**Hand-over after the customer visit: low-cost robot vacuum**

The customer builds appliances for a large household brand. It needs a round robot vacuum with side brushes that can also pull the brand's mop plate. It is for flats with hard floors and thin rugs. Volume is 100,000 a year.

The brand reopens the price every year. The first target is USD 30 factory cost, without adapter, packaging and tooling. Motors, cells and switches must be types that several makers sell, so that the customer can re-quote them.

What it must do:
- Pass under furniture 85 mm off the floor. Rigid body no more than 330 mm across; soft bristles may stick out.
- Weigh no more than 2 kg.
- Drive at 0.2 m/s or faster, and cross a 3 mm door strip.
- Run one hour per charge. Rated power 18 W, suction 500 Pa.
- Hold 150 ml of dust, emptied without tools and without turning the robot over.
- Find walls and chair legs without marking them, stay off stairs, and stop every drive when picked up.
- Charge in under 6 hours.
- Meet IEC 60335-2-2, with a main switch that cuts all power.

What it must fit, all existing items of the brand:
- 24 V adapter with a 5.5 by 2.1 mm barrel plug.
- 38 kHz infrared remote control, which must work from any side of the room.
- Mop plate with two clips. Each needs a pocket 28 by 12.5 mm in the underside, centred 137 mm from the robot's middle and 42° either side of dead astern.

Users will replace side brushes and the battery with a screwdriver. Household dust and hair get everywhere, so expect both at every shaft near the floor.

The designer's answer:

**An hour from a small pack**

Energy decides the cleaning head, so I start there. Four 14500 lithium cells in series give 14.8 V × 0.8 Ah = 11.8 Wh. One hour therefore allows 11.8 W on average. The fan takes 0.45 A × 14.8 V = 6.7 W, two wheel motors 2 × 0.13 A × 12 V = 3.1 W, and two brush motors 2 × 0.06 A × 12 V = 1.4 W. With half a watt for electronics that makes 11.7 W.

A driven roller brush would clean rugs better. With its own 2 W motor the total is 13.7 W, and the hour shrinks to 52 minutes. It also adds a motor, a gear train and two bearings to a USD 30 machine. I leave it out. Two side brushes sweep dirt inward to a suction slot 61 by 10.5 mm, with a rubber scraper behind it. The scraper's wings reach 52.4 mm to each side, and their tips lie 54 mm from the brush axes, inside the bristles' free reach of about 66 mm. The lip hangs 7.5 mm below the underside and the floor is about 6.2 mm away, so it trails lightly.

**Fitting it under the sofa**

The body is 295 mm across. The bin sits in the middle between the wheels and lifts out through a lid. The fan is behind it. The battery is ahead, with the main board above it. This keeps each stack short: the lid's top is 62 mm above the underside, its hinges reach 65 mm, and only the infrared turret goes higher, to 69.5 mm. A receiver under a solid cone in that turret should see the remote from all round; a window in one wall would see one side only.

**A wheel arm that is also the gearbox**

Each wheel must drop to follow the floor, and its drop is also the signal that someone has picked the robot up. A vertical slide would have to carry the motor up and down through 25 mm. On a swinging arm the motor lies on the pivot and only turns, so I choose the arm.

A 59 mm tyre at 83.3 rpm gives 257 mm/s. A common 370-size brushed motor runs at 5,600 rpm. Three stages of 14 to 40 teeth and one of 10 to 26 give 60.6 to 1, so the motor turns at about 5,050 rpm. All four stages have 13.5 mm centres, which makes the arm 54 mm long. It swings 28°, or 25 mm at the tyre.

If two thirds of the robot's 17 N rests on the drive wheels, each carries 5.7 N. At a friction of 0.9 the tyre slips at 5.7 × 0.9 × 0.0295 = 0.15 N m. The drive is rated at 0.08 N m, and its current limit sits at 0.2, so the floor gives way before the electronics do. At slip the last gear sees 0.15 / 0.00975 = 15 N. On the 0.5 module and 2.1 mm face of the earlier stages that would be 15 / (0.5 × 2.1) = 14 N/mm². I use module 0.75 and a 3.8 mm face there, which brings it down to 5.3 N/mm², or about 20 MPa at the tooth root with a form factor of 3.7. The gears are moulded acetal, the three clusters on steel pins, the motor pinion is brass, and the steel wheel shaft runs in two sintered bushes.

A tension spring pulls a lever on the arm. Stretched from 53 to 78 mm at 0.385 N/mm, it gives 9.6 N at ride height, with 22.3 mm of leverage: 9.6 × 22.3 / 54 = 4.0 N at the tyre. That is less than the 5.7 N the wheel carries, so the arm rests on its upper stop and a full bin does not change the ride height. With the wheel hanging, 2.6 N is left. The arm is held at two points 38 mm apart: a 3 mm pin outboard, and the moulded sleeve round the motor in a saddle inboard. As the wheel drops, a finger on the arm presses a microswitch, and the controller stops every drive.

The third support is a swivelling caster at the front, with a 16 mm barrel roller. To climb a 3 mm strip it needs tan 51° × 5.7 N = 7.1 N of push, and the tyres slip at 10 N together. That is 0.105 N m a wheel, above the rating but within the current limit.

**Air**

The impeller is 58 mm across and turns at 14,000 rpm, so its tip runs at 42.5 m/s and ρu² is 2,170 Pa. The 500 Pa asked for is 23 % of that, which leaves room for losses in flap, strainer and pleated filter. Air goes down from the bin into a shallow plenum, up through the fan's eye, round the scroll, and out through foam and a rear grille. Foam gaskets seal the bin's two ports, its lid and the plenum. A flap on the bin's inlet keeps dust in when the fan stops.

**Walls, edges and hands**

The front half is a sprung bumper with 3 mm of travel. Two light springs resist with about 1.5 to 2.6 N. Its flags enter optical switches, and the guides have sideways play, so a blow on one side trips that side first. The robot carries 0.5 × 1.74 × 0.257² = 0.057 J. The springs absorb only a tenth of this, so ribs end the stroke, and a rubber band meets the furniture.

Three infrared sensors look down at the front. The middle one is 32 mm ahead of the trailing caster roller, which gives the controller 125 ms at full speed.

**Plastics and tools**

At 100,000 a year nearly every structural piece is injection moulded. Chassis and battery hatch are flame-rated ABS, because they enclose the cells; the other shells are plain ABS. Chassis and top shell have main walls of 3 mm. Tall walls have draft, and the notches where a tool's halves shut on each other lean by 3°. Only the exhaust grille needs a slide in the top shell's tool. The two big mouldings may shrink differently, so the shell's six screw posts sit in grooves that point at the body's centre. The brush gear cases are nylon, and the caster fork is acetal. Tyres and brush hubs are moulded in soft elastomer, the tyres onto their hubs and the brush hubs round a rigid core. Band and scraper are pressed EPDM. Flat seals are die-cut.

Cells, switches, bushes, pins and screws are catalogue types; the motors are common sizes with plain 2 mm shafts. The brass pinions and the fan's brass hub are bored 0.02 mm smaller and pressed on. Even 0.005 mm would press at about 100 MPa, and at a friction of 0.1 a length of 4 mm then holds 0.1 × 100 × π × 2 × 4 × 1 = 250 N mm. The most that comes is the fan's 15 N mm at stall, so no shaft needs a knurl, which would have to be ordered. Sixteen sockets edge the main board, and the battery's faces down into its bay. The leads of rocker, charge socket and receiver each fit no socket but their own. Rear leads run beside the bin bay, and the wheel leads have slack for the swing.

**Putting it together**

Wheel modules, brush drives, fan and caster are built on the bench. The wheel modules drop into the chassis, their covers are screwed on from below, and the springs are hooked on from above. Then come the other drives, board and leads, the top shell with its lid, and the bumper with its rim. Battery and brushes go in last, from below. A user changes a brush with one screw and the battery with two. Changing a wheel module means taking off bumper and top shell, because it lifts out upward. I accept that.

**Against the brief**

- Width: met, about 300 mm over the rocker switch, of 330. Height: met, about 76 mm on its wheels, under 85.
- Mass: met, 1.74 kg of 2. Speed: met, 0.257 m/s against 0.2.
- One hour: to be tested. On paper a new pack covers it by about 1 %, and an aged one will not. Question to the customer: must an aged pack last the hour too? Cells and bay would then have to grow, and mass, price and charging time with them.
- 18 W: met, 11.7 W in normal running.
- 500 Pa: to be tested.
- Dust: 150 ml not shown yet. There is room for about 175 ml ahead of the strainer, but only about 95 ml of it lies below the inlet's flap. How full it gets before suction fades is to be tested; if that is short of 150 ml, the bin must grow. It is emptied from above by hand.
- 3 mm strip: rigid clearance is 4.5 mm at the caster fork; grip is to be tested.
- Walls: to be tested on furniture. Objects lower than about 40 mm meet the hard rim, not the rubber. If it marks them, the rim needs a rubber strip of its own.
- Stairs: to be tested, above all on dark floors, which reflect little. Nothing looks down at the rear; when reversing, only the wheel-drop switches protect it. So the controller's program must let it back only straight, over floor it has just crossed forwards, as counted by the encoders.
- Stop when picked up: to be tested. The two wheel-drop switches report it, and the controller's program must act on them.
- Charging: 0.8 / 0.18 = 4.4 hours plus the final taper, about 5 in all; to be tested.
- IEC 60335-2-2: to be tested.
- Main switch: met. With a single pole the controller would stay live while charging, so the rocker has two: one breaks the battery's line to every load, the other the charge socket's line. Charging needs it on, and the controller then holds the drives off.
- Adapter and mop pockets: met, with a 24 V socket for the 5.5 by 2.1 mm plug, and pockets of 28 by 12.5 mm centred 137.25 mm out (137 to the whole millimetre, as given), 42° either side of astern. Remote from every side, and pulling the mop plate: to be tested.
- Brushes and battery: met, with one screw a brush and two for the battery.
- Hair and dust: to be tested. The gears run in closed cases, but no shaft has a seal. Where hair winds in, a collar or felt ring must be added before the mouldings are released.
- Several sources for bought parts: met for cells, switches, brush motors and fan motor, missed for the wheel motors. Their size is common, but the tail shaft that turns the encoder's magnet must be ordered. To take stock motors there, the encoders must read a gear in the arm, where room for the sensor and its wires is still to be worked out.
- USD 30: not costed; a priced parts list must come before tools are ordered. Leaving out the roller, brushed motors of common sizes, one gear used twice in each arm and tools with few slides all serve it.

Without a roller it will stay weak on carpet.

The model that follows still has the wheel motors with tail shafts and the 0.8 Ah cells. Next:

1. Work out the encoder that reads a gear in the arm. It alters the arm's mouldings, so their release waits for it.
2. Try the limit on reversing at a stair edge, also before release. Let the tyres spin against a strip first, as the encoders count that as floor crossed. Unless the controller can tell such spinning from travel, the chassis needs a fourth drop sensor, at the rear.
3. Time a run on a new pack and get the answer on the aged one before the chassis is released, as the bay is part of it.

design.py (build123d, millimetres) builds the pieces and their assembly, and ends with product, the parts list, where each made piece names the folder of its shop programs. Its other words: bodies: what moves as one, the first standing still; joins: how the copies of a body hold; joints: a tree, each at 0 in the pose drawn; stops: copies that meet at the end of a range; couples: gears, screws, belts and cables; followers: pushed along until they touch; springs: their two ends; cables: drawn only; order: each copy with the way it comes from, and how far; show: about six seconds of the product at work; limbs: a latch, tab or flap that bends as part of its piece; yearly: how many are made in a year; spec: the ratings, loads, sizes and flows of such a product; turn: leaves its place by turning; drives: what moves each axis. Part 1 of 3:

FILE: design.py
"""Round robot vacuum, 295 mm: two sprung drive wheels, a caster, two side brushes, a suction slot and a bumper.

Pieces are drawn in the robot's own frame: x to its left, front toward -y, z up from the flat underside."""
from functools import cache
from math import acos, asin, atan2, cos, degrees, hypot, pi, radians, sin, tan

from build123d import *


# Body
RADIUS, FRONT_R, FLAT_R = 147.5, 130.4, 121
SEAM_Z, DECK_Z, TOP_R, SHOULDER = 17.5, 58.5, 145.1, 6.5
EDGE_R, EDGE_Z = 146.6, 8.5
RAMP_Y, RAMP_ANGLE = -96, 9
WALL, SHELL, COVER, THIN, GAP = 3, 2.6, 2, 1.6, 0.3
DRAFT, FULL_DRAFT, SHUT_OFF = 0.6, 1.2, 3  # the last where a mould's halves shut on each other
CORNER_R, ROOT_R = 1, 0.8  # inside corners of mouldings: between walls, and in thin ones or at the roots of ribs
TOWERS, TOWER_Z, TOWER_D, TOWER_BORE = [(49.5, -112.5), (133, 11.5), (71, 108.5)], 41, 9.8, 7.2
POST_D, POST_FLOAT = 6.7, 0.45  # the top shell's screw posts, and how far each may lie off its tower along the radius
PAD_D, PAD_PROUD, LABEL = 81, 1.5, (60, 37)
DIMPLE_Y, DIMPLE_D = 14, 15
CLIP_AZIMUTH, CLIP_POCKET = 138, (28, 131, 143.5)
PILOT_S, CLEAR_S, HEAD_S = 1.7, 2.5, 4.8  # holes for 2.2 tapping screws
PILOT_L, CLEAR_L, HEAD_L = 2.3, 3.2, 6.2  # holes for 2.9 tapping screws

# Top
LEDGE_R, LEDGE_Z = 121, 56.2
LID_R, LID_Z, LID_CORNER = 116.5, 62, (96, -48.5)
HINGE_Y, HINGE_Z, TRUNNION_D, TRUNNION_L, KNUCKLE_D, KNUCKLE_L = -56, LID_Z, 3.2, 4.5, 5.6, 12
PANEL_SCREWS, PANEL_BOSS_Z = [(94, -64), (-94, -64), (28, -106), (-28, -106)], 54
BUTTON_Y, BUTTON_D, BUTTON_STROKE, BUTTON_BOARD_Z, BUTTON_SCREW_X = -92, 18, 1.3, 48.4, 13
MAGNET_AT = (40, 100)
ROCKER_AZIMUTH, SOCKET_AZIMUTH, ROCKER_BODY, SOCKET_BODY = -138, -124, (9.5, 12.9), (4.5, 10.9)  # half width and height
ROCKER_LUGS, ROCKER_LUG_END = [(3.5, 3.2), (-3.5, 3.2), (3.5, 9.7), (-3.5, 9.7)], 20  # two poles, one above the other
GRILLE_COUNT, GRILLE_PITCH, GRILLE_SLOT, GRILLE_ROWS = 15, 5.5, (3, 7.5), (26, 35, 44)
GRIP_X, GRIP_Y, GRIP_Z, GRIP_DRAFT = 12, (113.5, 136), 50.5, 12  # finger dish under the lid's tab

# Bumper
BUMPER_END, STROKE, FLANGE_R = -4, 3, 124.4
LIP_R, LIP_Z, LIP_T, RIM_Z = 133.5, 3.5, 1.8, 7
NOTCH_X, NOTCH_DEPTHS, NOTCH_LIP_Z, SLIT_X, SLIT_R = 15.8, (8.7, 8, 8), 5.3, 12, 143
RIM_SCREW_R, RIM_AZIMUTHS = 142, (-69.5, -34.5, 0, 34.5, 69.5)
BAND_Z, BAND_H, BAND_T, BAND_SINK, BAND_AZIMUTH = 34.5, 11, 1.8, 0.5, 82.5
RIDGE_R, RIDGE_Z, RIDGE_AZIMUTH = 143, 59.4, 72
TURRET_Y, TURRET_D, COLLAR_Z, TURRET_Z = -135, 20, 62.5, 69.5
RECEIVER_Z, RECEIVER_SOCKET_Y = 59.5, -1
GUIDE_AT, GUIDE_Z, GUIDE_D, GUIDE_PLAY = (134, -24), 15.5, 4, 1.4  # the play lets the bumper yaw about its lug
PUSH_X, PUSH_Y, PUSH_Z, PUSH_LENGTH, PUSH_FREE, PUSH_D, PUSH_WIRE = 30, -132.7, 13, 8, 12, 4.5, 0.3
BLADE_W, BLADE_Z = 2.2, 9.5
OPTO_AT, OPTO_PEG, OPTO_H = (68, -113.5), (4.5, 1.5), 6.2
OPTO_TIP, OPTO_BEAM, FLAG_GAP = 6, 2.5, 1.2  # fork of the ITR9608 type, whose beam lies behind its tips; at rest a flag stands short of the beam
FLAG_BACK = OPTO_TIP - OPTO_BEAM + FLAG_GAP
SWITCH_HOLE = 2
STOP_AZIMUTHS, LUG_X, LUG_Y = (9, 45), 6, (-126.6, -124.6)
DROP_SENSORS = [(0, 129.6, 3), (60.5, 131.3, 0), (-60.5, 131.3, 0)]  # azimuth, radius, set-back
SENSOR_W, SENSOR_T, SENSOR_Z, SENSOR_PITCH, SENSOR_NOSE, PANE = 22.6, 8.2, 8.5, 9, 2.2, (6.6, 3.8, 1)

# Underside fittings
HATCH_X, HATCH_Y, HATCH_SCREW = 45.5, (-89, -30.5), (32, -95)
TONGUE_X, TONGUE_Z, TONGUE_L = (38, 43), (WALL + 0.1, WALL + 1.5), 2.5
BATTERY, BATTERY_X, BATTERY_Y, BATTERY_Z = (62, 51.5, 15), -3.5, -57.8, 2.8  # four 14500 cells with their protection board beside them
BOX_X, BOX_L, BOX_Z, BATTERY_PAD = 35.2, 53, 21.2, (44, 40, 2)
SLOT_X, SLOT_Y = 30.5, (-26.5, -16)
SCRAPER_Y, SCRAPER_X, SCRAPER_END, SCRAPER_SWEEP, SCRAPER_T, SCRAPER_H, SCRAPER_TAPER = -16.3, 33, 52.6, 36, 1.5, 7.5, 2.2
SOLE_Z, SOLE_SCREW = 3.5, (45.5, -15)
SOLE_LEDGE = SOLE_Z - SCRAPER_T + 0.2  # squeezes the scraper's foot
SOLE_GATE, SOLE_RELIEF = (41, -9), (4, 0.6)  # the holder's gate, and the room over its vestige
CASTER_Y, CASTER_WELL_D, CASTER_ROOF, FORK_D = -105, 38.5, 15, 36
ROLLER_D, ROLLER_L, ROLLER_Z, TRAIL = 16, 16, 2, 7.5
FORK_Z = (-1.5, 6, 12)
STEM_D, STEM_Z, STEM_PLAY = 5, 31.4, 0.2  # greased

# Wheel modules
PIVOT_Y, PIVOT_Z, DROP_ANGLE, ARM_SWING = -25, 26, 31, 28
ARM_X, ARM_HALF, ARM_ROOT_R, ARM_TIP_R = 107, 8, 14.2, 16
TYRE_D, TYRE_W, TYRE_X, TREAD_DEPTH, TREAD_COUNT = 59, 15.5, 81.5, 1.7, 22
HUB_D, HUB_NECK_D, HUB_KEYS = 51, 48, 6
COVER_SCREWS, CUP_D, CURB_Z = [(65, -1), (59, -42), (119.5, -28)], 9, 7
GATE_FLAT = COVER_SCREWS[0][1] + CUP_D / 2 + 0.1  # on the wheel cover's rear ear: room for the gate's vestige
WELL_X, WELL_Y = (79.5, 116.3), (-11.5, 43)
TYRE_WELL = (99.5, 57.5)  # its rear edge stands 2 clear of the swinging tread
HOUSING_X, HOUSING_Y, HOUSING_Z, HOUSING_EAR, HOUSING_PEGS = (77.5, 118.4), (-43.5, 63.5), 44.5, (90, 68.5), [(73, -1), (98, 67.5)]
HOOD_X, HOOD_Y, HOOD_Z, HOOD_T, PEG_D = 101.6, 0, 56.4, 1.4, 2.6  # its roof stands 2.3 clear of the tread
SLEEVE_D, SLEEVE_L, SLEEVE_DRAFT, SADDLE, THRUST_WALL, SLEEVE_CLEAR = 28, 23, 0.8, (77.5, 79.4), (96.2, 98.9), 0.5
PIVOT_PIN, PIVOT_SEAT, PIVOT_GRIP, PIVOT_PLAY = (3, 14), 1.7, 0.05, 0.15  # pin and saddle are greased
MODULE, PRESSURE_ANGLE, SHIFT, BACKLASH = 0.5, 20, 0.3, 0.06
WHEEL_TEETH, BRUSH_TEETH = (14, 40), (10, 50)  # pinion and wheel of each stage
FINAL_MODULE, FINAL_TEETH, FINAL_FACE = 0.75, (10, 26), 3.8  # the wheel's last stage; all stages are greased
STAGE = MODULE * sum(WHEEL_TEETH) / 2
ARM_LENGTH = 4 * STAGE
GEAR_Z, GEAR_STEP, GEAR_FACE, PIN_D = -6, 2.5, 2.1, 2
CLUSTER_RECESS = (3, 7.6, 0.6)  # inner and outer radius, and depth; the gate is sunk in it
CLUSTER_H, FINAL_H = GEAR_STEP + GEAR_FACE + 0.2, GEAR_STEP + FINAL_FACE + 0.2
ARM_SCREWS = [(65.6, -11.9), (2.5 * STAGE, 12.6), (-10, 0)]
SHAFT_D, SHAFT_END, STUB_D, STUB_Z, COLLAR, JOURNAL_PLAY = 5, -20, 3, (4.7, 6.8), (6, -2.85, -1.85), 0.04
HUB_FLATS, GEAR_FLATS = 4, 3.2  # across flats
HUB_SEAT, GEAR_SEAT = -11, GEAR_Z + 3 * GEAR_STEP  # where the flats end
HUB_THREAD, HUB_PITCH, HUB_TAPPED, HUB_DRILLED = 2.5, 0.45, 6, 8
PINION_FACE, BUSH_L = 4, 3
SHAFT_GRIP = 0.02  # pinions and fan hub are bored so much smaller than the plain motor shafts
PLASTIC_GRIP = 0.03  # holds a pin until its case is shut; then the pin lies between two floors
LEVER_R, LEVER_ANGLE, LEVER_T, LEVER_TIP = 23, 107, 3, 2.6
PULL_LENGTH, PULL_FREE, PULL_D, PULL_WIRE, ANCHOR = 67, 53, 5.6, 0.7, (3, 3.6)  # lengths from hook to hook
HOOK_BACK = 0.8  # the middle of the rear hook's wire lies so far behind the anchor
FINGER_R, FINGER_W, FINGER_T = 21, 3.6, 5  # works the lift switch
LIFT_X, LIFT_T, LIFT_HOLES, LIFT_HINGE, LIFT_REACH, LIFT_SWING = 116.5, 5.8, 6.5, (5, -4), 6.1, [-4, 12]  # KW10 microswitch
LIFT_Y = PIVOT_Y + FINGER_W / 2 + LIFT_REACH
CAN_D, CAN_L, FLAT_CAN_D, FLAT_CAN_L, MOTOR_HOLES, MOTOR_SHAFT = 24.4, 30.8, 32, 19.5, 17, 2  # 370 and 500 motors
ENCODER_TAB, TERMINALS, TAIL, LUG_L, SIDE_LUGS = 17, 18, 1.2, 2.6, (16, 6, 2)

# Side brushes
BRUSH_AT, BRUSH_HUB_D, BRUSH_FACE_Z = (85, -74), 26.5, 0.4
DISH_R, DISH_FLOOR_R, DISH_Z, SINK_R, SINK_Z = 31, 24, 6, 22, 8.2
TUFT_KNEE, TUFT_SLOPE, TUFT_ARM, TUFT_LENGTH = (15.2, 4.9), 38, 9, 56
BRUSH_TURN = {1: 99, -1: 36}
FLUTE_ANGLES, FLUTE_D, FLUTE_DEPTH = (40, 80), 7, 0.7
BRUSH_STAGE, BRUSH_LINE = MODULE * sum(BRUSH_TEETH) / 2, 213.5
CASE_Z, CASE_TOP, CASE_EARS = 12.5, 22.1, [(15, 10), (-20, 9.5), (-42, -27)]
BRUSH_CLUSTER_H, BRUSH_CLUSTER_HUB, GATE_RELIEF = 6, 5, (2.2, 0.6)  # room for the vestiges of the gears' gates
SQUARE, SQUARE_Z, JOURNAL_D = 4.8, 6.4, 7
SOCKET_D, CORE_FLANGE_D, CORE_NOTCHES = 10, 21.6, 6

# Air path
BIN_X, BIN_Y, BIN_Z, BAY_Z = 49.5, (-29.4, 53), (12.8, 53), 25
BIN_GASKET, LID_GASKET, GASKET_W, LID_GAP = 3, 2, 3, 1.5  # soft polyurethane foam, 8 kPa when squeezed by a quarter
BIN_FLOOR, BIN_TOP = BIN_Z[0] + 1.8, BIN_Z[1] + LID_GAP + THIN
CHIMNEY_Z, FLAP_PEGS, FLAP_PEG_Y = 36, (-20, 0, 20), -12.4
FILTER_Y, FILTER_X, FILTER_GASKET, PLEATS, STRAINER_X, STRAINER_FOOT = (32, 42), 44.5, (8, 36, 4), 22, 46.8, 1.4
PORT_X, PORT_Y = 32, (43.9, 50.3)
CATCH_Y, CATCH_Z, CATCH_W, CATCH_X, CATCH_T, CATCH_TAB = 22, 37, 15, BIN_X + 2, 1.5, (59.6, 27)
FAN_Y, PLENUM_R, PLENUM_Y, PLENUM_Z, FAN_Z, SCROLL_Z = 92, 37.5, 39.5, 8, 10.6, 21
IMPELLER_D, EYE_D, BLADES, IMPELLER_Z = 58, 28, 7, (11.2, 12.3, 17.5, 18.7)
INSERT_D, INSERT_L, FAN_FACE = 4, 5, SCROLL_Z + THIN + 0.8
VOLUTE, OUTLET_X, OUTLET_Y = (31, 39), 17, 33
DUCT_X, DUCT_Y, DUCT_Z, DUCT_GAP = 44.4, (108, 109.8), 23, (-35.4, 41.2)  # exhaust chamber, and the scroll's way into it
FOAM, FOAM_Y, FOAM_Z = (88, 36, 4), 133, 11.5  # open-cell filter foam, 20 ppi
FAN_EARS = [(-42, -18), (44, -22), (-29, 31)]

# Electrics
BOARD, BOARD_Y, BOARD_Z, BOARD_T = (84, 62), -65, 26, 1.6
BOARD_HOLES = [(28, 24), (-28, 24), (28, -13), (-28, -13)]
CORE_D, BUTTON_SOCKET_Y = 1, 11
SOCKETS = {  # JST sockets on the main board: x, y, ways
    "left wheel": (38, 21, 5), "left brush": (38, 8, 2), "left drop": (38, -3, 3), "left lift": (38, -12.5, 2), "left bump": (38, -22, 3),
    "right wheel": (-38, 21, 5), "right brush": (-38, 8, 2), "right drop": (-38, -3, 3), "right lift": (-38, -12.5, 2), "right bump": (-38, -22, 3),
    "fan": (18, 27, 2), "battery": (32, -4, 3), "charge": (-6, 27, 2), "rocker": (-17, 27.3, 4),
    "front drop": (16, -27, 3), "button": (0, -27, 4), "receiver": (-16, -27, 3)}
SERIES = dict.fromkeys(SOCKETS, "PH") | {"rocker": "XH", "charge": "ZH", "receiver": "ZH"}  # these leads fit no socket but their own
PIN_PITCH = {"PH": 2, "XH": 2.5, "ZH": 1.5}

ADD, CUT, KEEP = Mode.ADD, Mode.SUBTRACT, Mode.INTERSECT
FAR = 170


def polar(r, angle):
    return r * cos(radians(angle)), r * sin(radians(angle))


def on_rim(azimuth, r, z=0):
    """A frame on the body's rim: x along the rim, -y outward; azimuth 0 is ahead, 90 on the left."""
    return Rot(Z=azimuth) * Pos(0, -r, z)


def wall_r(z):
    """Outer radius of the leaning side wall."""
    return RADIUS + (TOP_R - RADIUS) * (z - SEAM_Z) / (DECK_Z - SEAM_Z)


def outline(*corners, r=0):
    """A closed sketch through corners (x, y) or (x, y, fillet radius)."""
    with BuildSketch() as sketch:
        Polygon(*[corner[:2] for corner in corners], align=None)
        for corner in corners:
            if radius := corner[2] if len(corner) > 2 else r:
                fillet(sketch.vertices().sort_by_distance(corner[:2])[0], radius)
    return sketch.sketch


def symmetric(*half):
    return outline(*half, *[(-corner[0], *corner[1:]) for corner in reversed(half)])


def rect(x0, x1, y0, y1, r=0):
    return outline((x0, y0), (x1, y0), (x1, y1), (x0, y1), r=r)


def grown(shape, by):
    with BuildSketch() as sketch:
        add(shape)
        offset(amount=by)
    return sketch.sketch


def link(a, b, ra, rb):
    """Two circles and the tangents between them."""
    line = degrees(atan2(b[1] - a[1], b[0] - a[0]))
    spread = degrees(acos((ra - rb) / hypot(b[0] - a[0], b[1] - a[1])))
    near = [Vector(a) + polar(ra, line + turn) for turn in (spread, 180, -spread)]
    far = [Vector(b) + polar(rb, line + turn) for turn in (-spread, 0, spread)]
    with BuildSketch() as sketch:
        with BuildLine():
            ThreePointArc(*near)
            Line(near[2], far[0])
            ThreePointArc(*far)
            Line(far[2], near[0])
        make_face()
    return sketch.sketch


def pad(sketch, z0, z1, mode=ADD, draft=DRAFT, corner=0):
    """Extrudes a sketch that lies at z0; draft narrows it toward z1, where corner rounds its edges."""
    root = Plane((0, 0, z0), z_dir=(0, 0, z1 - z0))
    solids = [Solid.extrude(Pos(Z=z0) * face, (0, 0, z1 - z0)) for face in sketch.faces()]
    solids = [solid.draft(solid.faces().sort_by(Axis.Z)[1:-1], root, draft) if draft else solid for solid in solids]
    add([solid.fillet(corner, solid.faces().sort_by(Axis.Z, reverse=z1 < z0)[-1].edges()) if corner else solid for solid in solids], mode=mode)


def across(sketch, x0, x1, mode=ADD):
    """Extrudes a side profile (y, z) along x."""
    add(extrude(Plane.YZ.offset(x0) * sketch, x1 - x0, dir=(1, 0, 0), mode=Mode.PRIVATE), mode=mode)


def turned(*profile, mode=ADD):
    """Revolves a profile (radius, z) about z."""
    add(revolve(Plane.XZ * outline(*profile), Axis.Z, mode=Mode.PRIVATE), mode=mode)


def boss(d, z0, z1, mode=ADD, draft=DRAFT, corner=0):
    """A round boss or hole of diameter d at z0; draft narrows it toward z1, where corner rounds its edge."""
    turned((0, z0), (d / 2, z0), (d / 2 - abs(z1 - z0) * tan(radians(draft)), z1, corner), (0, z1), mode=mode)


def round_root(z, r=ROOT_R):
    """Rounds the root of what was last set on a face at this height."""
    fillet(edges(Select.NEW).filter_by_position(Axis.Z, z - 0.01, z + 0.01), r)


def rod(d, z0, z1, mode=ADD):
    boss(d, z0, z1, mode, draft=0)


def bore(d, z0, z1):
    rod(d, z0, z1, CUT)


def pilot(d, z0, z1):
    """A core hole for a screw or pin that enters at z0, with its lead-in."""
    taper = abs(z1 - z0) * tan(radians(0.7))
    turned((0, z0), (d / 2 + 0.35, z0), (d / 2 + 0.05, z0 + (0.3 if z1 > z0 else -0.3)), (d / 2 + 0.05 - taper, z1), (0, z1), mode=CUT)


def peg(d, z0, z1):
    """A locating peg that stands on z0, with its lead-in."""
    turned((0, z0), (d / 2, z0), (d / 2 - 0.03, z1 - 0.6), (d / 2 - 0.4, z1), (0, z1))


def lean(high):
    """How far a shut-off leans over this height."""
    return high * tan(radians(SHUT_OFF))


def barb_core(x0, x1, y0, y1, barb_z, z, face):
    """The core that forms a barb's shoulder at barb_z. Three sides widen toward z; the fourth forms the hook's stem, which lies toward face (x, y)."""
    plan, spread = rect(x0, x1, y0, y1), lean(abs(z - barb_z)) + 1
    with BuildPart() as part:
        pad(plan, barb_z, z, draft=-SHUT_OFF)
        pad(Pos(-spread * Vector(face)) * rect(x0 - spread, x1 + spread, y0 - spread, y1 + spread), barb_z, z, KEEP, -DRAFT)
    return part.part


def level(z):
    """The edges of the piece so far that lie flat at this height."""
    return edges().filter_by(Plane.XY).filter_by_position(Axis.Z, z - 0.01, z + 0.01)


def twin(sketch):
    """A sketch and its mirror image on the right side."""
    return Sketch([*sketch.faces(), *sketch.mirror(Plane.YZ).faces()])


def twins(*points):
    """Each of these places, on the left and on the right."""
    return Locations(*[(side * point[0], *point[1:]) for point in points for side in (1, -1)])


def both_sides():
    """Keeps the left half and mirrors it."""
    split(bisect_by=Plane.YZ)
    mirror(about=Plane.YZ)


def handed(part, hand, plane=Plane.YZ):
    return part if hand > 0 else mirror(part, plane)


# ---------------------------------------------------------------- chassis and bottom covers

@cache
def scoops(lift):
    """The front ramp and the two brush dishes, raised by lift."""
    rise, flare = tan(radians(RAMP_ANGLE)), (DISH_R - DISH_FLOOR_R) / DISH_Z
    x, y = BRUSH_AT
    with BuildPart() as part:
        across(outline((RAMP_Y + 10, lift - 10 * rise), (-FAR, lift + (FAR + RAMP_Y) * rise), (-FAR, -20), (RAMP_Y + 10, -20)), -FAR, FAR)
        for side in (1, -1):
            dish = link((side * x, y), (side * FAR, y), DISH_R + 3 * flare, DISH_R + 3 * flare)
            pad(dish, lift - 3, lift + DISH_Z, draft=degrees(atan2(flare, 1)))
            pad(dish, lift - 3, -20, draft=0)
        with twins(BRUSH_AT):
            turned((0, lift + DISH_Z), (SINK_R, lift + DISH_Z), (BRUSH_HUB_D / 2, lift + SINK_Z), (0, lift + SINK_Z))
    return part.part


@cache
def belly(lift):
    """All that lies below the underside, raised by lift."""
    with BuildPart() as part:
        turned((0, lift), (FLAT_R, lift), (FAR - 5, lift + EDGE_Z * (FAR - 5 - FLAT_R) / (EDGE_R - FLAT_R)), (FAR - 5, -20), (0, -20))
        add(scoops(lift))
    return part.part


def bumper_room(r, y):
    """Plan of what the bumper takes from the round body."""
    with BuildSketch() as sketch:
        add(rect(-FAR, FAR, -FAR, y))
        Circle(r, mode=CUT)
    return sketch.sketch


def sensor_plan(grow, r=1):
    return rect(-SENSOR_W / 2 - grow, SENSOR_W / 2 + grow, -SENSOR_T / 2 - grow, SENSOR_T / 2 + grow, r)


def tub(inset, top):
    """The chassis as one solid, or the room inside a wall of that thickness."""
    with BuildPart() as part:
        turned((0, inset), (FLAT_R - inset / 6, inset), (EDGE_R - 0.93 * inset, EDGE_Z + 0.74 * inset, 10 - inset),
               (RADIUS - inset, SEAM_Z), *[(RADIUS - inset, top)] * (top > SEAM_Z), (0, top))
        if inset:
            pad(bumper_room(FRONT_R - inset, inset + 0.2), -1, top + 1, CUT)
        else:
            pad(bumper_room(FRONT_R - 0.2, 0.2), -1, top + 1, CUT)
            for azimuth, r, back in DROP_SENSORS:
                with Locations(on_rim(azimuth, r)):
                    pad(sensor_plan(1.4), top + back, 4)
        add(scoops(inset), mode=CUT)
    return part.part


def tub_room():
    """The room in the chassis, rounded at the feet of the brush dishes and of the front wall."""
    def at_foot(edge):
        return all(abs(hypot(point.X, point.Y) - FRONT_R + WALL) < GAP and point.Z < SEAM_Z for point in (edge @ 0, edge @ 0.5, edge @ 1))

    with BuildPart() as part:
        add(tub(WALL, SEAM_Z + 1))
        fillet(level(WALL).filter_by(lambda edge: abs(hypot(abs(edge.center().X) - BRUSH_AT[0], edge.center().Y - BRUSH_AT[1]) - DISH_R) < 0.1), WALL)
        fillet(edges().filter_by(at_foot), CORNER_R)
    return part.part


def skin(plan, lower, upper):
    """The layer of the underside between two lifts, within a plan."""
    with BuildPart() as part:
        pad(plan, -1, 14, draft=0)
        add(belly(upper), mode=KEEP)
        add(belly(lower), mode=CUT)
    return part.part


@cache
def hatch_plan():
    front, rear = HATCH_Y
    x, y = HATCH_SCREW
    with BuildSketch() as sketch:
        add(symmetric((HATCH_X, rear, 2), (HATCH_X, front, 1.5), (x + 6.5, front, 1), (x + 6.5, y - 6.5, 5), (x - 6, y - 6.5, 4), (x - 13, front, 3)))
        with Locations((0, CASTER_Y)):
            Circle(CASTER_WELL_D / 2 + 1.8, mode=CUT)
    return sketch.sketch


@cache
def wheel_cover_plan():
    with BuildSketch() as sketch:
        add(outline((54.5, -5, 2), (53.8, -47.5, 2), (117, -47.5, 1), (117, WELL_Y[0]), (WELL_X[0], WELL_Y[0]), (WELL_X[0], -5)))
        with Locations(COVER_SCREWS[0], COVER_SCREWS[2]):
            Circle(CUP_D / 2 + 0.4)
    return sketch.sketch


def housing_plan(inset=0, r=3.5):
    (x0, x1), (y0, y1) = HOUSING_X, HOUSING_Y
    return outline((x0 + inset, y0 + inset), (x1 - inset, y0 + inset), (x1 - inset, y1 - 10 - inset / 2),
                   (x1 - 15 - inset / 3, y1 - inset), (x0 + inset, y1 - inset), r=r - inset)


def scraper_line(back, end):
    """Corner and wing tip of the scraper's line, moved rearward by back."""
    corner = (SCRAPER_X + back * tan(radians(SCRAPER_SWEEP / 2)), SCRAPER_Y + back)
    return (*corner, 4), (end, corner[1] - (end - corner[0]) * tan(radians(SCRAPER_SWEEP)))


def sole_plan(back, inset):
    """Plan of the scraper's recess, from its line rearward."""
    end = SCRAPER_END - inset
    return symmetric(*scraper_line(back, end), (end, -13.5 - inset / 2, 4), (42 - inset / 2, -3 - inset, 12), (26, 0.5 - inset, 12))


def plenum_plan(inset=0):
    r = PLENUM_R - inset
    with BuildSketch() as sketch:
        add(outline((-r, PLENUM_Y + inset, 5 - inset), (r, PLENUM_Y + inset, 5 - inset), (r, FAN_Y), (-r, FAN_Y)))
        with Locations((0, FAN_Y)):
            Circle(r)
    return sketch.sketch


def slot_plan(grow=0):
    return rect(-SLOT_X - grow, SLOT_X + grow, SLOT_Y[0] - grow, SLOT_Y[1] + grow, 2 + grow)


def clip_plan(grow):
    width, inner, outer = CLIP_POCKET
    return Rot(Z=CLIP_AZIMUTH) * rect(-width / 2 - grow, width / 2 + grow, -outer - grow, -inner + grow, 1.5 + grow)


def chassis_walls():
    """The plenum's wall, the long rib and the rear towers of the left half."""
    with BuildPart() as part:
        pad(plenum_plan(), 0, PLENUM_Z)
        pad(plenum_plan(2.2), PLENUM_Z, 0, CUT)
        pad(rect(BIN_X + 1.2, BIN_X + 3.8, 2, 106), 0, BAY_Z - 0.5)
        with Locations(*TOWERS[1:]):
            boss(TOWER_D, 0, TOWER_Z + 1)
        add(tub(1.2, TOWER_Z + 2), mode=KEEP)
    return part.part


def chassis_fittings():
    """What else stands on the floor of the left half."""
    box_x, box_y = BOX_X, (BATTERY_Y - BOX_L / 2, BATTERY_Y + BOX_L / 2)
    box = rect(-box_x - COVER, box_x + COVER, box_y[0] - COVER, box_y[1] + THIN, 3)
    with BuildPart() as part:
        pad(grown(box, 1.2), 0, 2 * COVER, draft=0)
        pad(box, 0, BOX_Z)
        round_root(2 * COVER)
        pad(housing_plan(), 0, CURB_Z)
        pad(housing_plan(1.8), CURB_Z, 0, CUT)
        pad(slot_plan(2.2), 0, FAN_Z)
        pad(grown(sole_plan(0, 0), COVER), 0, SOLE_Z + COVER, draft=0)
        pad(clip_plan(COVER), 0, 15.5)
        pad(link(TOWERS[2], polar(CLIP_POCKET[1] + 1, CLIP_AZIMUTH - 84), 3, 2), 0, 14)
        for azimuth, start in ((104, 124), (122, 122)):  # stiffening ribs
            pad(Rot(Z=azimuth) * rect(-0.8, 0.8, -RADIUS, -start), 0, 14)
        for y in (10, 27):
            pad(rect(0, HOUSING_X[0] + 1, y - 0.9, y + 0.9), 0, CURB_Z - 0.5)
        for x0, x1, y in ((PLENUM_R - 1, HOUSING_X[0] + 1, 52), (BIN_X + 2, 130, 80)):
            pad(rect(x0, x1, y - 0.9, y + 0.9), 0, CURB_Z - 0.5)
        # lower half of the exhaust chamber, with the foam's sill and slots
        front, rear = FOAM_Y - FOAM[2] / 2, FOAM_Y + FOAM[2] / 2
        pad(outline((DUCT_X, DUCT_Y[0]), (DUCT_X + COVER, DUCT_Y[0]), (DUCT_X + COVER, rear + 1.5), (DUCT_X - 3, rear + 1.5), (DUCT_X - 3, rear), (DUCT_X, rear),
                    (DUCT_X, front), (DUCT_X - 3, front), (DUCT_X - 3, front - 1.5), (DUCT_X, front - 1.5)), 0, DUCT_Z - GAP)
        pad(rect(DUCT_X + 0.2, DUCT_X + COVER - 0.2, rear + 1, RADIUS), 0, SEAM_Z - GAP)
        pad(rect(-1, DUCT_X + 1, FOAM_Y - 0.8, FOAM_Y + 0.8), 0, FOAM_Z)
        with Locations(TOWERS[0]):
            boss(TOWER_D, 0, TOWER_Z + 1)
            boss(11.6, 0, 9)
        with BuildPart():  # the caster's well and bearing
            with Locations((0, CASTER_Y)):
                rod(CASTER_WELL_D + 4 * COVER, 0, CASTER_ROOF)
            add(belly(WALL), mode=KEEP)
            with Locations((0, CASTER_Y)):
                boss(CASTER_WELL_D + 2 * COVER, 1, CASTER_ROOF + COVER)
                fillet(edges(Select.NEW), ROOT_R)
                boss(STEM_D + 4, CASTER_ROOF, STEM_Z - GAP)
                round_root(CASTER_ROOF + COVER)
        for azimuth, r, back in DROP_SENSORS[:2]:
            with Locations(on_rim(azimuth, r)):
                pad(sensor_plan(1.6), 0, SEAM_Z + back)
        with Locations(BRUSH_AT):
            boss(BRUSH_HUB_D + 5.6, 0, CASE_Z)
            with Locations(*CASE_EARS):
                boss(5.6, 0, CASE_TOP - COVER)
        with Locations(HATCH_SCREW):
            boss(11.5, 0, 5.6)
            boss(5.4, 0, 11)
        with Locations(SOLE_SCREW):
            boss(5.4, 0, FAN_Z)
        with Locations(HOUSING_EAR):
            boss(5.4, 0, CURB_Z)
        with Locations(*HOUSING_PEGS):
            boss(PEG_D + 1.6, 0, CURB_Z)
            peg(PEG_D, CURB_Z, CURB_Z + COVER + 1)
        with Locations(*[(x, y + BOARD_Y) for x, y in BOARD_HOLES[::2]]):
            boss(5.4, BOX_Z - 1, BOARD_Z)
        add(tub(1.2, TOWER_Z + 2), mode=KEEP)
    return part.part, rect(-box_x, box_x, *box_y, CORNER_R + 0.4)


@cache
def make_chassis():
    fittings, battery_room = chassis_fittings()
    with BuildPart() as part:
        add(tub(0, SEAM_Z))
        # ears that guide the bumper, ramped blades that take its springs, and shelves of its switches
        (x, y), r = GUIDE_AT, GUIDE_D / 2
        pad(outline((120, y - 7), (x + 5.5, y - 7, 3), (x + 5.5, y + 10, 3), (120, y + 10)), SEAM_Z, GUIDE_Z)
        pad(rect(x - r - GUIDE_PLAY, x + r + GUIDE_PLAY, y - r, y + r + STROKE + GAP, r - 0.2), GUIDE_Z, SEAM_Z, CUT, 0)
        pad(rect(PUSH_X - 4, PUSH_X + 4, PUSH_Y - 4.5, PUSH_Y + 10, 1), SEAM_Z, GUIDE_Z)
        pad(rect(PUSH_X - BLADE_W / 2, PUSH_X + BLADE_W / 2, PUSH_Y - 0.05, PUSH_Y + 10), SEAM_Z, BLADE_Z)
        across(outline((PUSH_Y - 1, BLADE_Z + 2.4), (PUSH_Y + 1, BLADE_Z), (PUSH_Y - 1, BLADE_Z)), PUSH_X - BLADE_W, PUSH_X + BLADE_W, CUT)
        with Locations(OPTO_AT):
            pad(rect(2, 7, -2, 11, 1), SEAM_Z, GUIDE_Z)
            with twins(OPTO_PEG):
                peg(SWITCH_HOLE - 0.1, SEAM_Z, SEAM_Z + 3.5)
        add(tub_room(), mode=CUT)
        for wall in chassis_walls().solids():
            add(wall)
            fillet(edges(Select.NEW), ROOT_R)
        # round pad under the fan
        with BuildPart():
            with Locations((0, FAN_Y)):
                turned((0, -PAD_PROUD), (PAD_D / 2, -PAD_PROUD, 1), (PAD_D / 2 + 0.4, PLENUM_Z), (0, PLENUM_Z))
            add(belly(COVER), mode=KEEP)
        add(fittings)
        with Locations((0, FAN_Y)):
            boss(2 * PLENUM_R - 5.4, PLENUM_Z, WALL - PAD_PROUD, CUT)
        pad(rect(-LABEL[0] / 2, LABEL[0] / 2, FAN_Y - 17, FAN_Y - 17 + LABEL[1], 0.5), -PAD_PROUD, 0.4 - PAD_PROUD, CUT, 0)
        with Locations((0, DIMPLE_Y)):
            boss(DIMPLE_D, 0, 0.6, CUT, 60)
        # flush recesses of hatch, wheel cover and scraper
        for plan in (hatch_plan(), wheel_cover_plan()):
            add(skin(grown(plan, COVER + GAP), 1, 2 * COVER))
            add(skin(grown(plan, GAP), -2, COVER), mode=CUT)
        pad(sole_plan(0, 0), 0, SOLE_Z, CUT)
        pad(slot_plan(), 0, FAN_Z, CUT)
        pad(battery_room, 0, BOX_Z - COVER, CUT, corner=CORNER_R)
        pad(rect(TONGUE_X[0] - 0.5, TONGUE_X[1] + 0.5, HATCH_Y[1] - 7.5, HATCH_Y[1] + GAP), 0, 5, CUT, 0)
        pad(rect(TONGUE_X[0] - 0.5, TONGUE_X[1] + 0.5, HATCH_Y[1] - 7.5, HATCH_Y[1] + 3.2), WALL, 6, CUT, 0)
        pad(clip_plan(0), 0, 13.5, CUT, corner=CORNER_R)
        # wheel well, with room for the cover's saddle and cups
        (x0, x1), (y0, y1), x2, (x3, y2) = WELL_X, WELL_Y, SADDLE[0] - GAP, TYRE_WELL
        pad(outline((x2, PIVOT_Y - 14.2), (x0, PIVOT_Y - 14.2), (x0, PIVOT_Y - 16), (x1, PIVOT_Y - 16), (x1, y1), (x3, y1),
                    (x3, y2), (x0, y2), (x0, y0 + GAP), (x2, y0 + GAP)), CURB_Z + 0.5, -1, CUT)
        with Locations(*COVER_SCREWS):
            boss(CUP_D + 0.6, CURB_Z + 0.5, 1, CUT)
        # slots and grooves point at the body's centre: they centre the top shell, however unlike the two mouldings shrink
        with Locations(*[Pos(x, y) * Rot(Z=degrees(atan2(y, x))) for x, y in TOWERS]):
            boss(TOWER_BORE, 0, TOWER_Z - COVER, CUT)
            pad(link((-POST_FLOAT, 0), (POST_FLOAT, 0), CLEAR_L / 2, CLEAR_L / 2), TOWER_Z - COVER, TOWER_Z, CUT, 0)
            pad(rect(-TOWER_D / 2, TOWER_D / 2, -POST_D / 2, POST_D / 2), TOWER_Z, TOWER_Z + 1, CUT, 0)
        with Locations(TOWERS[0]):
            boss(8.6, 0, 7, CUT, 2)
        with Locations((0, CASTER_Y)):
            boss(CASTER_WELL_D, 0, CASTER_ROOF, CUT, corner=CORNER_R)
            boss(STEM_D + STEM_PLAY, CASTER_ROOF, STEM_Z, CUT)
        for azimuth, r, back in DROP_SENSORS[:2]:
            with Locations(on_rim(azimuth, r)):
                pad(sensor_plan(0.1, 0.5), SEAM_Z + back, SENSOR_Z + back, CUT)
                pad(sensor_plan(-0.9, 0.5), 0, SENSOR_Z + back, CUT)
                pad(rect(-SENSOR_W / 2 - 0.6, SENSOR_W / 2 + 0.6, -1.5, 1.5), SEAM_Z + back, SEAM_Z + back - 3, CUT)  # room for the vestige of the holder's gate
        with Locations(BRUSH_AT):
            boss(BRUSH_HUB_D + 2, 0, CASE_Z, CUT)
            with Locations(*CASE_EARS):
                pilot(PILOT_S, CASE_TOP - COVER, DISH_Z + 3)
        with Locations(HATCH_SCREW):
            bore(8.6, 0, 3.6)
            pilot(PILOT_S, 3.6, 9.8)
        with Locations(SOLE_SCREW):
            pilot(PILOT_S, SOLE_Z, FAN_Z - 1.1)
        with Locations(HOUSING_EAR):
            pilot(PILOT_S, CURB_Z, 1.6)
        with Locations(*[(x, y + BOARD_Y) for x, y in BOARD_HOLES[::2]]):
            pilot(PILOT_S, BOARD_Z, BOX_Z - 0.9)
        both_sides()
        with Locations(SOLE_GATE):
            boss(SOLE_RELIEF[0], SOLE_Z, SOLE_Z + SOLE_RELIEF[1], CUT, 30)
        for y in (-20, 20):  # ribs that locate the battery
            pad(rect(BATTERY_X + BATTERY[0] / 2 + 0.5, BOX_X + 0.5, BATTERY_Y + y - 0.8, BATTERY_Y + y + 0.8), BOX_Z - 1, 6)
        for x0, x1 in ((-DUCT_X - 1, DUCT_GAP[0]), (DUCT_GAP[1], DUCT_X + 1)):  # front of the exhaust chamber, on each side of the scroll
            pad(rect(x0, x1, DUCT_Y[0] + 0.1, DUCT_Y[1]), 2, DUCT_Z - GAP - 0.1)
        for azimuth, half, foot in ((ROCKER_AZIMUTH, ROCKER_BODY[0], 14.5), (SOCKET_AZIMUTH, SOCKET_BODY[0], 7)):  # cradles of rocker and socket
            with Locations(on_rim(azimuth, RADIUS)):
                pad(rect(-half - 1.8, half + 1.8, 9, 11), foot, SEAM_Z + 3)
                pad(rect(-half - 0.15, half + 0.15, 8, 12), SEAM_Z + 3, SEAM_Z, CUT, 0)
        with Locations((SOCKETS["battery"][0], SOCKETS["battery"][1] + BOARD_Y)):  # window for the battery's plug
            pad(rect(-12, 2.8, -5.5, 10, 1), BOX_Z - COVER - CORNER_R, BOX_Z, CUT)
        for x, y in FAN_EARS:
            with Locations((x, y + FAN_Y)):
                boss(5.4, 3.5 if hypot(x, y + FAN_Y) > FLAT_R else 2, FAN_Z - THIN)
                pilot(PILOT_S, FAN_Z - THIN, 3.6)
    return part.part


@cache
def make_battery_hatch():
    with BuildPart() as part:
        add(skin(hatch_plan(), 0, COVER))
        with Locations(HATCH_SCREW):
            rod(8.2, 1.5, 3.6)
            bore(5.8, -1, 2.2)
            bore(CLEAR_S, 2, 4)
        rear, (low, high) = HATCH_Y[1], TONGUE_Z  # tongue and ribs
        across(outline((rear - 2.2, 1), (rear, 1), (rear, low), (rear + TONGUE_L, low), (rear + TONGUE_L, high), (rear - 2, high)), *TONGUE_X)
        for x in (8, 22):
            pad(rect(x - 0.6, x + 0.6, BATTERY_Y - 22, BATTERY_Y + 22), 1, BATTERY_Z)
        both_sides()
    return part.part


@cache
def make_scraper():
    def strip(front, back):
        a, b = scraper_line(front, SCRAPER_END - 0.2), scraper_line(back, SCRAPER_END - 0.2)
        return symmetric(*a, *reversed(b))

    with BuildPart() as part:
        pad(strip(0.05, SCRAPER_T), SOLE_Z, 0, draft=0)
        pad(strip(0.05, SCRAPER_T), 0, -SCRAPER_H, draft=SCRAPER_TAPER)  # the lip, 50 Shore A, thins so that it trails lightly on the floor
        pad(strip(0.05, 5), SOLE_Z, SOLE_Z - SCRAPER_T, draft=0)  # clamped foot
    return part.part


@cache
def make_scraper_holder():
    with BuildPart() as part:
        pad(sole_plan(SCRAPER_T, GAP), SOLE_LEDGE, 0)
        pad(sole_plan(5.3, GAP), SOLE_LEDGE, SOLE_Z, draft=FULL_DRAFT)
        pad(symmetric((38, SCRAPER_Y + 6.8, 1), (38, -5, 3), (25, -1.3, 8)), SOLE_Z, COVER, CUT, 30)
        with Locations(SOLE_SCREW):
            bore(HEAD_S, 0, COVER)
            bore(CLEAR_S, 0, SOLE_Z)
        both_sides()
    return part.part


def arm_edge(z):
    """The y at which the dropped arm's lower edge has height z."""
    slope = radians(DROP_ANGLE + 90) - acos((ARM_TIP_R - ARM_ROOT_R) / ARM_LENGTH)
    return PIVOT_Y + ((PIVOT_Z - z) * cos(slope) - ARM_ROOT_R) / sin(slope)


def saddle_r(x):
    """Radius of the bearing round the arm's tapered sleeve."""
    return SLEEVE_D / 2 + 0.12 - (ARM_X - ARM_HALF - x) * tan(radians(SLEEVE_DRAFT))


@cache
def make_wheel_cover(hand):
    with BuildPart() as part:
        add(skin(wheel_cover_plan(), 0, COVER))
        pad(rect(0, FAR, GATE_FLAT, FAR), 0, COVER, CUT, 0)
        pad(rect(*SADDLE, PIVOT_Y - 13.4, PIVOT_Y + 13.4), 1, PIVOT_Z - 9)  # keeps the arm's sleeve up in its saddle
        with Locations((SADDLE[0], PIVOT_Y, PIVOT_Z)):
            Cylinder(saddle_r(SADDLE[1]) + SLEEVE_CLEAR, 6, rotation=(0, 90, 0), mode=CUT)
        pad(rect(WELL_X[0] + 0.5, WELL_X[1] - 0.5, -18.6, -17), 1, 5)  # stiffens the stop
        across(outline((arm_edge(0.6), -1), (arm_edge(0.6), 0.6), (arm_edge(6), 6), (0, 6), (0, -1)), ARM_X - ARM_HALF - GAP, 118, CUT)  # the arm drops onto this face
        with Locations(*COVER_SCREWS):
            boss(CUP_D, 1.9, CURB_Z, draft=FULL_DRAFT)
            boss(HEAD_L + 0.2, 0, CURB_Z - 1.8, CUT)
            bore(CLEAR_L, 0, CURB_Z)
    return handed(part.part, hand)


# ---------------------------------------------------------------- top shell, lid and button

def dome(inset):
    """The top shell as one solid, or the room under it."""
    low = SEAM_Z - bool(inset)
    with BuildPart() as part:
        turned((0, low), (wall_r(low) - inset, low), (wall_r(DECK_Z - inset) - inset, DECK_Z - inset, SHOULDER - inset), (0, DECK_Z - inset))
        if inset:
            pad(bumper_room(FRONT_R - 2.9, inset), DECK_Z, low - 1, CUT)
            pad(bumper_room(LEDGE_R - 2.2, inset + 0.4), DECK_Z, LEDGE_Z - 2.2, CUT)
            fillet(level(LEDGE_Z - 2.2).sort_by(SortBy.LENGTH)[-1], ROOT_R)
        else:
            pad(bumper_room(FRONT_R - 0.45, 0.45), DECK_Z + 1, low - 1, CUT)
            pad(bumper_room(LEDGE_R, 0.8), DECK_Z + 1, LEDGE_Z, CUT)
    return part.part


def bay_plan(grow):
    x, (y0, y1) = BIN_X + 0.7 + grow, BIN_Y
    return symmetric((x, y0 - 0.7 - grow, 4 + grow), (x, CATCH_Y - 13 - grow, 4 - grow), (x + 11, CATCH_Y - 13 - grow, 5 + grow),
                     (x + 11, CATCH_Y + 13 + grow, 5 + grow), (x, CATCH_Y + 13 + grow, 4 - grow), (x, y1 + 0.7 + grow, 4 + grow))


def grip_plan(grow):
    return rect(-GRIP_X - grow, GRIP_X + grow, GRIP_Y[0] - grow, GRIP_Y[1] + grow, 6 + grow)


@cache
def wall_notches():
    """Notches in the top shell's lower edge: rocker, socket, bumper switches and sensor leads."""
    def notch(plan, high):
        pad(plan, SEAM_Z + high, SEAM_Z, draft=-SHUT_OFF)

    with BuildPart() as part:
        for azimuth, (half, high) in ((ROCKER_AZIMUTH, ROCKER_BODY), (SOCKET_AZIMUTH, SOCKET_BODY)):
            with Locations(on_rim(azimuth, RADIUS)):
                notch(rect(-half - 0.1, half + 0.1, -3, 6), high + 0.1)
        for azimuth, r, back in DROP_SENSORS:
            with Locations(on_rim(azimuth, FRONT_R)):
                notch(rect(-7.8, 7.8, -2, 4.5), 13 + back)
                if back:
                    notch(rect(-SENSOR_W / 2 - 1.8, SENSOR_W / 2 + 1.8, -2, 4.5), back)
        x, y = OPTO_AT  # the low notch holds the switch on its pegs, the high one clears its plug
        notch(twin(rect(x - 7.2, x + 7, y - 3, y + 12)), OPTO_H + 0.2)
        notch(twin(rect(x - 3.8, x + 7, y - 3, y + 12)), OPTO_H + 15)
    return part.part


@cache
def grille_slots():
    with BuildPart() as part:
        for z in GRILLE_ROWS:
            with BuildSketch(Plane.XZ.offset(-RADIUS + 12)):
                with Locations((0, z)):
                    with GridLocations(GRILLE_PITCH, 0, GRILLE_COUNT, 1):
                        SlotOverall(GRILLE_SLOT[1], GRILLE_SLOT[0], rotation=90)
            extrude(amount=-16)
    return part.part


@cache
def make_top_shell():
    under = DECK_Z - WALL
    with BuildPart() as part:
        add(dome(0))
        add(dome(WALL), mode=CUT)
        turned((RADIUS - 0.5, SEAM_Z), (RADIUS + 1, SEAM_Z), (RADIUS + 1, SEAM_Z + 0.5), (RADIUS - 0.5, SEAM_Z + 0.5), mode=CUT)
        # bead round the lid, with a finger gap
        with BuildPart():
            turned((LID_R + 0.4, DECK_Z - 1), (LID_R + 2.8, DECK_Z - 1), (LID_R + 2.6, LID_Z, 0.8), (LID_R + 0.6, LID_Z))
            pad(rect(-FAR, FAR, -FAR, LID_CORNER[1]), LID_Z + 1, DECK_Z - 2, CUT)
            pad(rect(-14, 14, 0, FAR), LID_Z + 1, DECK_Z - 2, CUT)
        # bay of the bin, screw bosses and ribs
        pad(bay_plan(1.9), under + 1, BAY_Z)
        round_root(under)
        pad(bay_plan(0), DECK_Z, BAY_Z, CUT, 1)
        with twins(*TOWERS):
            boss(POST_D, under + 0.1, TOWER_Z)
            round_root(under)
            pilot(PILOT_L, TOWER_Z, LEDGE_Z - 2.2)
        for azimuth, start, end in ((128, 116, 143.5), (150, 66, 143.5), (18, 42, 120), (42, 62, 120)):
            pad(twin(Rot(Z=azimuth) * rect(-0.75, 0.75, -end, -start)), under + 0.2, under - 5)
        with Locations(*PANEL_SCREWS):
            boss(9.4, under + 1, PANEL_BOSS_Z - THIN)
            boss(5.9, DECK_Z, PANEL_BOSS_Z, CUT)
            bore(CLEAR_S, PANEL_BOSS_Z - THIN, PANEL_BOSS_Z)
        with twins((BUTTON_SCREW_X, BUTTON_Y)):
            boss(5.4, under + 1, BUTTON_BOARD_Z + BOARD_T)
            pilot(PILOT_S, BUTTON_BOARD_Z + BOARD_T, under + 0.3)
        with Locations((0, BUTTON_Y)):
            bore(12, under, DECK_Z)
            bore(BUTTON_D + 3.6, DECK_Z - BUTTON_STROKE, DECK_Z)
        with twins((LID_CORNER[0] + 2.6, HINGE_Y)):  # posts under the lid's trunnions
            pad(rect(-1.9, 1.9, -1.5, 1.5), DECK_Z, HINGE_Z - TRUNNION_D / 2 - 0.1)
        with Locations((0, FAN_Y)):  # room for the fan motor's rear bearing and the wheels' hoods
            boss(CAN_D / 2, under, under + 0.9, CUT, 45)
        pad(twin(rect(HOUSING_X[0] - 0.5, HOOD_X + 0.7, HOOD_Y - 0.7, HOUSING_Y[1] + 0.5, 3)), under, HOOD_Z + GAP, CUT)
        pad(twin(rect(LIFT_X - 5, LIFT_X - 1, LIFT_Y - 3.6, LIFT_Y - 2)), under + 0.2, HOUSING_Z + LIFT_T + 0.2)  # keeps the lift switch on its pegs
        with BuildPart():  # upper half of the exhaust chamber, with the rib that holds the foam down
            pad(rect(-DUCT_X - COVER, DUCT_X + COVER, DUCT_Y[0], RADIUS, 2 * CORNER_R), under + 1, DUCT_Z)
            pad(rect(-DUCT_X, DUCT_X, DUCT_Y[1], FAR, CORNER_R + 0.4), DUCT_Z, under + 1, CUT)
            add(dome(WALL / 2), mode=KEEP)
        round_root(under)
        with BuildPart():
            pad(rect(-DUCT_X - 1, DUCT_X + 1, FOAM_Y - 1, FOAM_Y + 1), under + 1, FOAM_Z + FOAM[1] - GAP)
            add(dome(WALL / 2), mode=KEEP)
        pad(grip_plan(COVER), under + 1, GRIP_Z - COVER, draft=GRIP_DRAFT)
        pad(grip_plan(0), DECK_Z, GRIP_Z, CUT, GRIP_DRAFT)
        with twins(MAGNET_AT):
            boss(9.4, under + 1, DECK_Z - 3 - THIN)
            bore(6.1, DECK_Z - 3, DECK_Z)
        pad(rect(-LUG_X - 0.25, LUG_X + 0.25, LUG_Y[0], LUG_Y[1] + STROKE + GAP, 0.5), LEDGE_Z, LEDGE_Z - 2.2 - ROOT_R, CUT, 0)  # guides the bumper's lug
        add(wall_notches(), mode=CUT)
        add(grille_slots(), mode=CUT)
    return part.part


def trunnion_seats():
    """The lid's two bearings, which are open below and inboard."""
    x, seat = LID_CORNER[0], TRUNNION_D / 2 + 0.1
    with BuildPart() as part:
        across(link((HINGE_Y, HINGE_Z), (HINGE_Y, DECK_Z), seat, seat + lean(HINGE_Z - DECK_Z)), x - 1, x + TRUNNION_L + GAP)
        pad(rect(x - GAP, FAR, -FAR, 0), DECK_Z, HINGE_Z + seat + 1, KEEP, SHUT_OFF)
        both_sides()
    return part.part

@cache
def make_front_panel():
    """All."""
    x, y = LID_CORNER
    notch, rear, seat = x - KNUCKLE_L - 0.4, HINGE_Y - KNUCKLE_D / 2 - 0.5, TRUNNION_D / 2 + 0.1
    with BuildPart() as part:
        turned((0, DECK_Z), (LID_R + 2.8, DECK_Z), (LID_R + 2.6, LID_Z, 0.8), (0, LID_Z))
        pad(symmetric((notch, HINGE_Y - GAP), (notch, rear), (x + 0.4, rear), (x + 0.4, y - 0.9), (FAR, y - 0.9), (FAR, FAR)), LID_Z + 1, DECK_Z - 1, CUT)
        with BuildPart(mode=CUT):
            boss(2 * LID_R + 2, DECK_Z, LID_Z - COVER)
            pad(symmetric((notch - THIN, HINGE_Y - GAP - THIN), (notch - THIN, rear - THIN), (FAR, rear - THIN), (FAR, FAR)), DECK_Z, LID_Z, CUT, 0)
        with twins((x + 3.3, HINGE_Y, HINGE_Z)):  # caps of the lid's bearings
            Cylinder(seat + 1.3, 5.4, rotation=(0, 90, 0))
        add(trunnion_seats(), mode=CUT)
        with Locations(*PANEL_SCREWS):
            boss(5.5, LID_Z - 1, PANEL_BOSS_Z)
            pilot(PILOT_S, PANEL_BOSS_Z, LID_Z - THIN)
        with Locations((0, BUTTON_Y)):
            bore(BUTTON_D + 0.4, DECK_Z, LID_Z)
    return part.part


@cache
def make_lid():
    """It folds right over onto the turret, so that no stop near the hinge is levered."""
    x, y = LID_CORNER
    with BuildPart() as part:
        turned((0, DECK_Z), (LID_R, DECK_Z), (LID_R - 0.1, LID_Z, 0.6), (0, LID_Z))
        boss(2 * (LID_R - SHELL), DECK_Z, LID_Z - WALL, CUT)
        pad(symmetric((x, HINGE_Y + GAP), (x, y), (FAR, y), (FAR, -FAR)), DECK_Z, LID_Z + 1, CUT, 0)
        pad(rect(-12, 12, LID_R - 2, LID_R + 4, 1.5), LID_Z - COVER, LID_Z - 0.7, draft=0)  # finger tab
        with twins((x - KNUCKLE_L / 2, HINGE_Y, HINGE_Z)):
            Cylinder(KNUCKLE_D / 2, KNUCKLE_L, rotation=(0, 90, 0))
        with twins((x + TRUNNION_L / 2, HINGE_Y, HINGE_Z)):
            Cylinder(TRUNNION_D / 2, TRUNNION_L, rotation=(0, 90, 0))
        pad(twin(rect(36, 37.4, -18, 44)), LID_Z - 1, BIN_TOP)  # ribs that hold the bin down
        with twins(MAGNET_AT):
            rod(8.6, DECK_Z, LID_Z - 1)
            bore(6.1, DECK_Z, DECK_Z + 2)
    return part.part


@cache
def make_button():
    """A clear cap that the lamp lights from below."""
    low, r = DECK_Z + 0.4, BUTTON_D / 2
    foot = BUTTON_BOARD_Z + BOARD_T + 5
    with BuildPart() as part:
        turned((0, foot), (1.6, foot), (1.7, LID_Z - THIN), (r - 1.5, LID_Z - THIN), (r - 1.4, low), (r + 1.5, low),
               (r + 1.5, LID_Z - COVER), (r, LID_Z - COVER), (r, LID_Z, 0.6), (0, LID_Z))
    return part.part


# ---------------------------------------------------------------- bumper

RIM_SCREWS = [polar(RIM_SCREW_R, azimuth - 90) for azimuth in RIM_AZIMUTHS]


def band_solid(outer, grow):
    """The band's arc, from its seat to some distance off the side wall, with round ends. The seat runs out at its top, so that it draws."""
    z0, z1 = BAND_Z - grow, BAND_Z + BAND_H + grow
    seat0, seat1 = (wall_r(z) - BAND_SINK * (BAND_Z + BAND_H - z) / BAND_H for z in (z0, z1))
    with BuildPart() as part:
        turned((seat0, z0), (wall_r(z0) + outer, z0), (wall_r(z1) + outer, z1), (seat1, z1))
        with Locations(Rot(Z=BAND_AZIMUTH - 90)):
            across(outline((-FAR, z0 - 1), (-4.6, z0 - 1), (grow, z0 + 1.5, 2.5), (grow, z1 - 1.5, 2.5), (-4.6, z1 + 1), (-FAR, z1 + 1)), -FAR, FAR, KEEP)
        both_sides()
    return part.part


@cache
def make_band():
    return band_solid(BAND_T, 0)


@cache
def bumper_middle():
    """All that lies inside the middle of the bumper's wall."""
    top = DECK_Z - COVER / 2
    with BuildPart() as part:
        turned((0, SEAM_Z), (RADIUS - SHELL / 2, SEAM_Z), (wall_r(top) - SHELL / 2, top, SHOULDER - 1), (0, top))
    return part.part


@cache
def make_bumper():
    under = DECK_Z - COVER
    with BuildPart() as part:
        turned((RADIUS - SHELL, SEAM_Z), (RADIUS - 0.5, SEAM_Z), (RADIUS - 0.5, SEAM_Z + 0.5), (wall_r(SEAM_Z + 0.5), SEAM_Z + 0.5),
               (TOP_R, DECK_Z, SHOULDER), (FLANGE_R, DECK_Z), (FLANGE_R, under), (wall_r(under) - SHELL, under, SHOULDER - 2))
        pad(rect(-FAR, FAR, BUMPER_END, FAR), DECK_Z, SEAM_Z, CUT)
        add(band_solid(3, 0.3), mode=CUT)
        with BuildPart():  # ridge on the shoulder, and the turret's collar
            turned((RIDGE_R - 2.2, under - 1), (RIDGE_R + 0.2, under - 1), (RIDGE_R, RIDGE_Z, 0.5), (RIDGE_R - 2, RIDGE_Z))
            pad(rect(-FAR, FAR, -RIDGE_R * cos(radians(RIDGE_AZIMUTH)), FAR), DECK_Z + 2, under - 2, CUT)
            with Locations((0, TURRET_Y)):
                boss(TURRET_D + 0.1, under - 3.5, COLLAR_Z)
            add(bumper_middle(), mode=CUT)
        with Locations((0, TURRET_Y)):
            boss(TURRET_D - 3.6, COLLAR_Z, RECEIVER_Z, CUT, 0)
            bore(TURRET_D - 6, DECK_Z - 0.5, RECEIVER_Z)
            pad(rect(1.7 - TURRET_D / 2, 2.7 - TURRET_D / 2, -3, 3), RECEIVER_Z - 0.5, RECEIVER_Z + 0.9, draft=0)  # keys the board
            with Locations((0, RECEIVER_SOCKET_Y)):  # the receiver's plug goes in through this window
                pad(rect(-4, 4, -3, 3, 1), under, DECK_Z, CUT, 0)
        pad(rect(-LUG_X, LUG_X, *LUG_Y, 0.5), under, LEDGE_Z - 2.2, draft=0)  # this lug takes a pull on the turret
        with BuildPart():  # bosses for the rim's screws, and ribs that land on the top shell at the end of the stroke
            with Locations(*[on_rim(azimuth, RIM_SCREW_R) for azimuth in RIM_AZIMUTHS]):
                boss(5.6, under + 0.2, SEAM_Z, draft=0.7)
                pad(rect(-0.9, 0.9, RIM_SCREW_R - RADIUS, 0), BAND_Z + BAND_H, SEAM_Z)
                pilot(PILOT_S, SEAM_Z, SEAM_Z + 9.5)
            for azimuth in STOP_AZIMUTHS:
                pad(twin(Rot(Z=azimuth) * rect(-0.9, 0.9, -RADIUS, 0.42 - FRONT_R - STROKE * cos(radians(azimuth)))), under + 0.2, SEAM_Z)
            add(bumper_middle(), mode=KEEP)
    return part.part


def notch_lip(r, depth):
    """The rim's lip where it goes round a drop sensor at radius r; it gets shallower toward its front."""
    with BuildPart() as part:
        pad(rect(-NOTCH_X - LIP_T, NOTCH_X + LIP_T, -depth - LIP_T, 4, 2 + LIP_T), RIM_Z + 1.2, LIP_Z + 0.1)
        across(outline((-15, 0), (-15, NOTCH_LIP_Z), (-depth, NOTCH_LIP_Z), (r - LIP_R - 0.5, LIP_Z), (r - LIP_R - 0.5, 0)), -FAR, FAR, CUT)
        with Locations((0, r)):
            boss(2 * LIP_R + LIP_T, 0, 12, CUT)
    return part.part
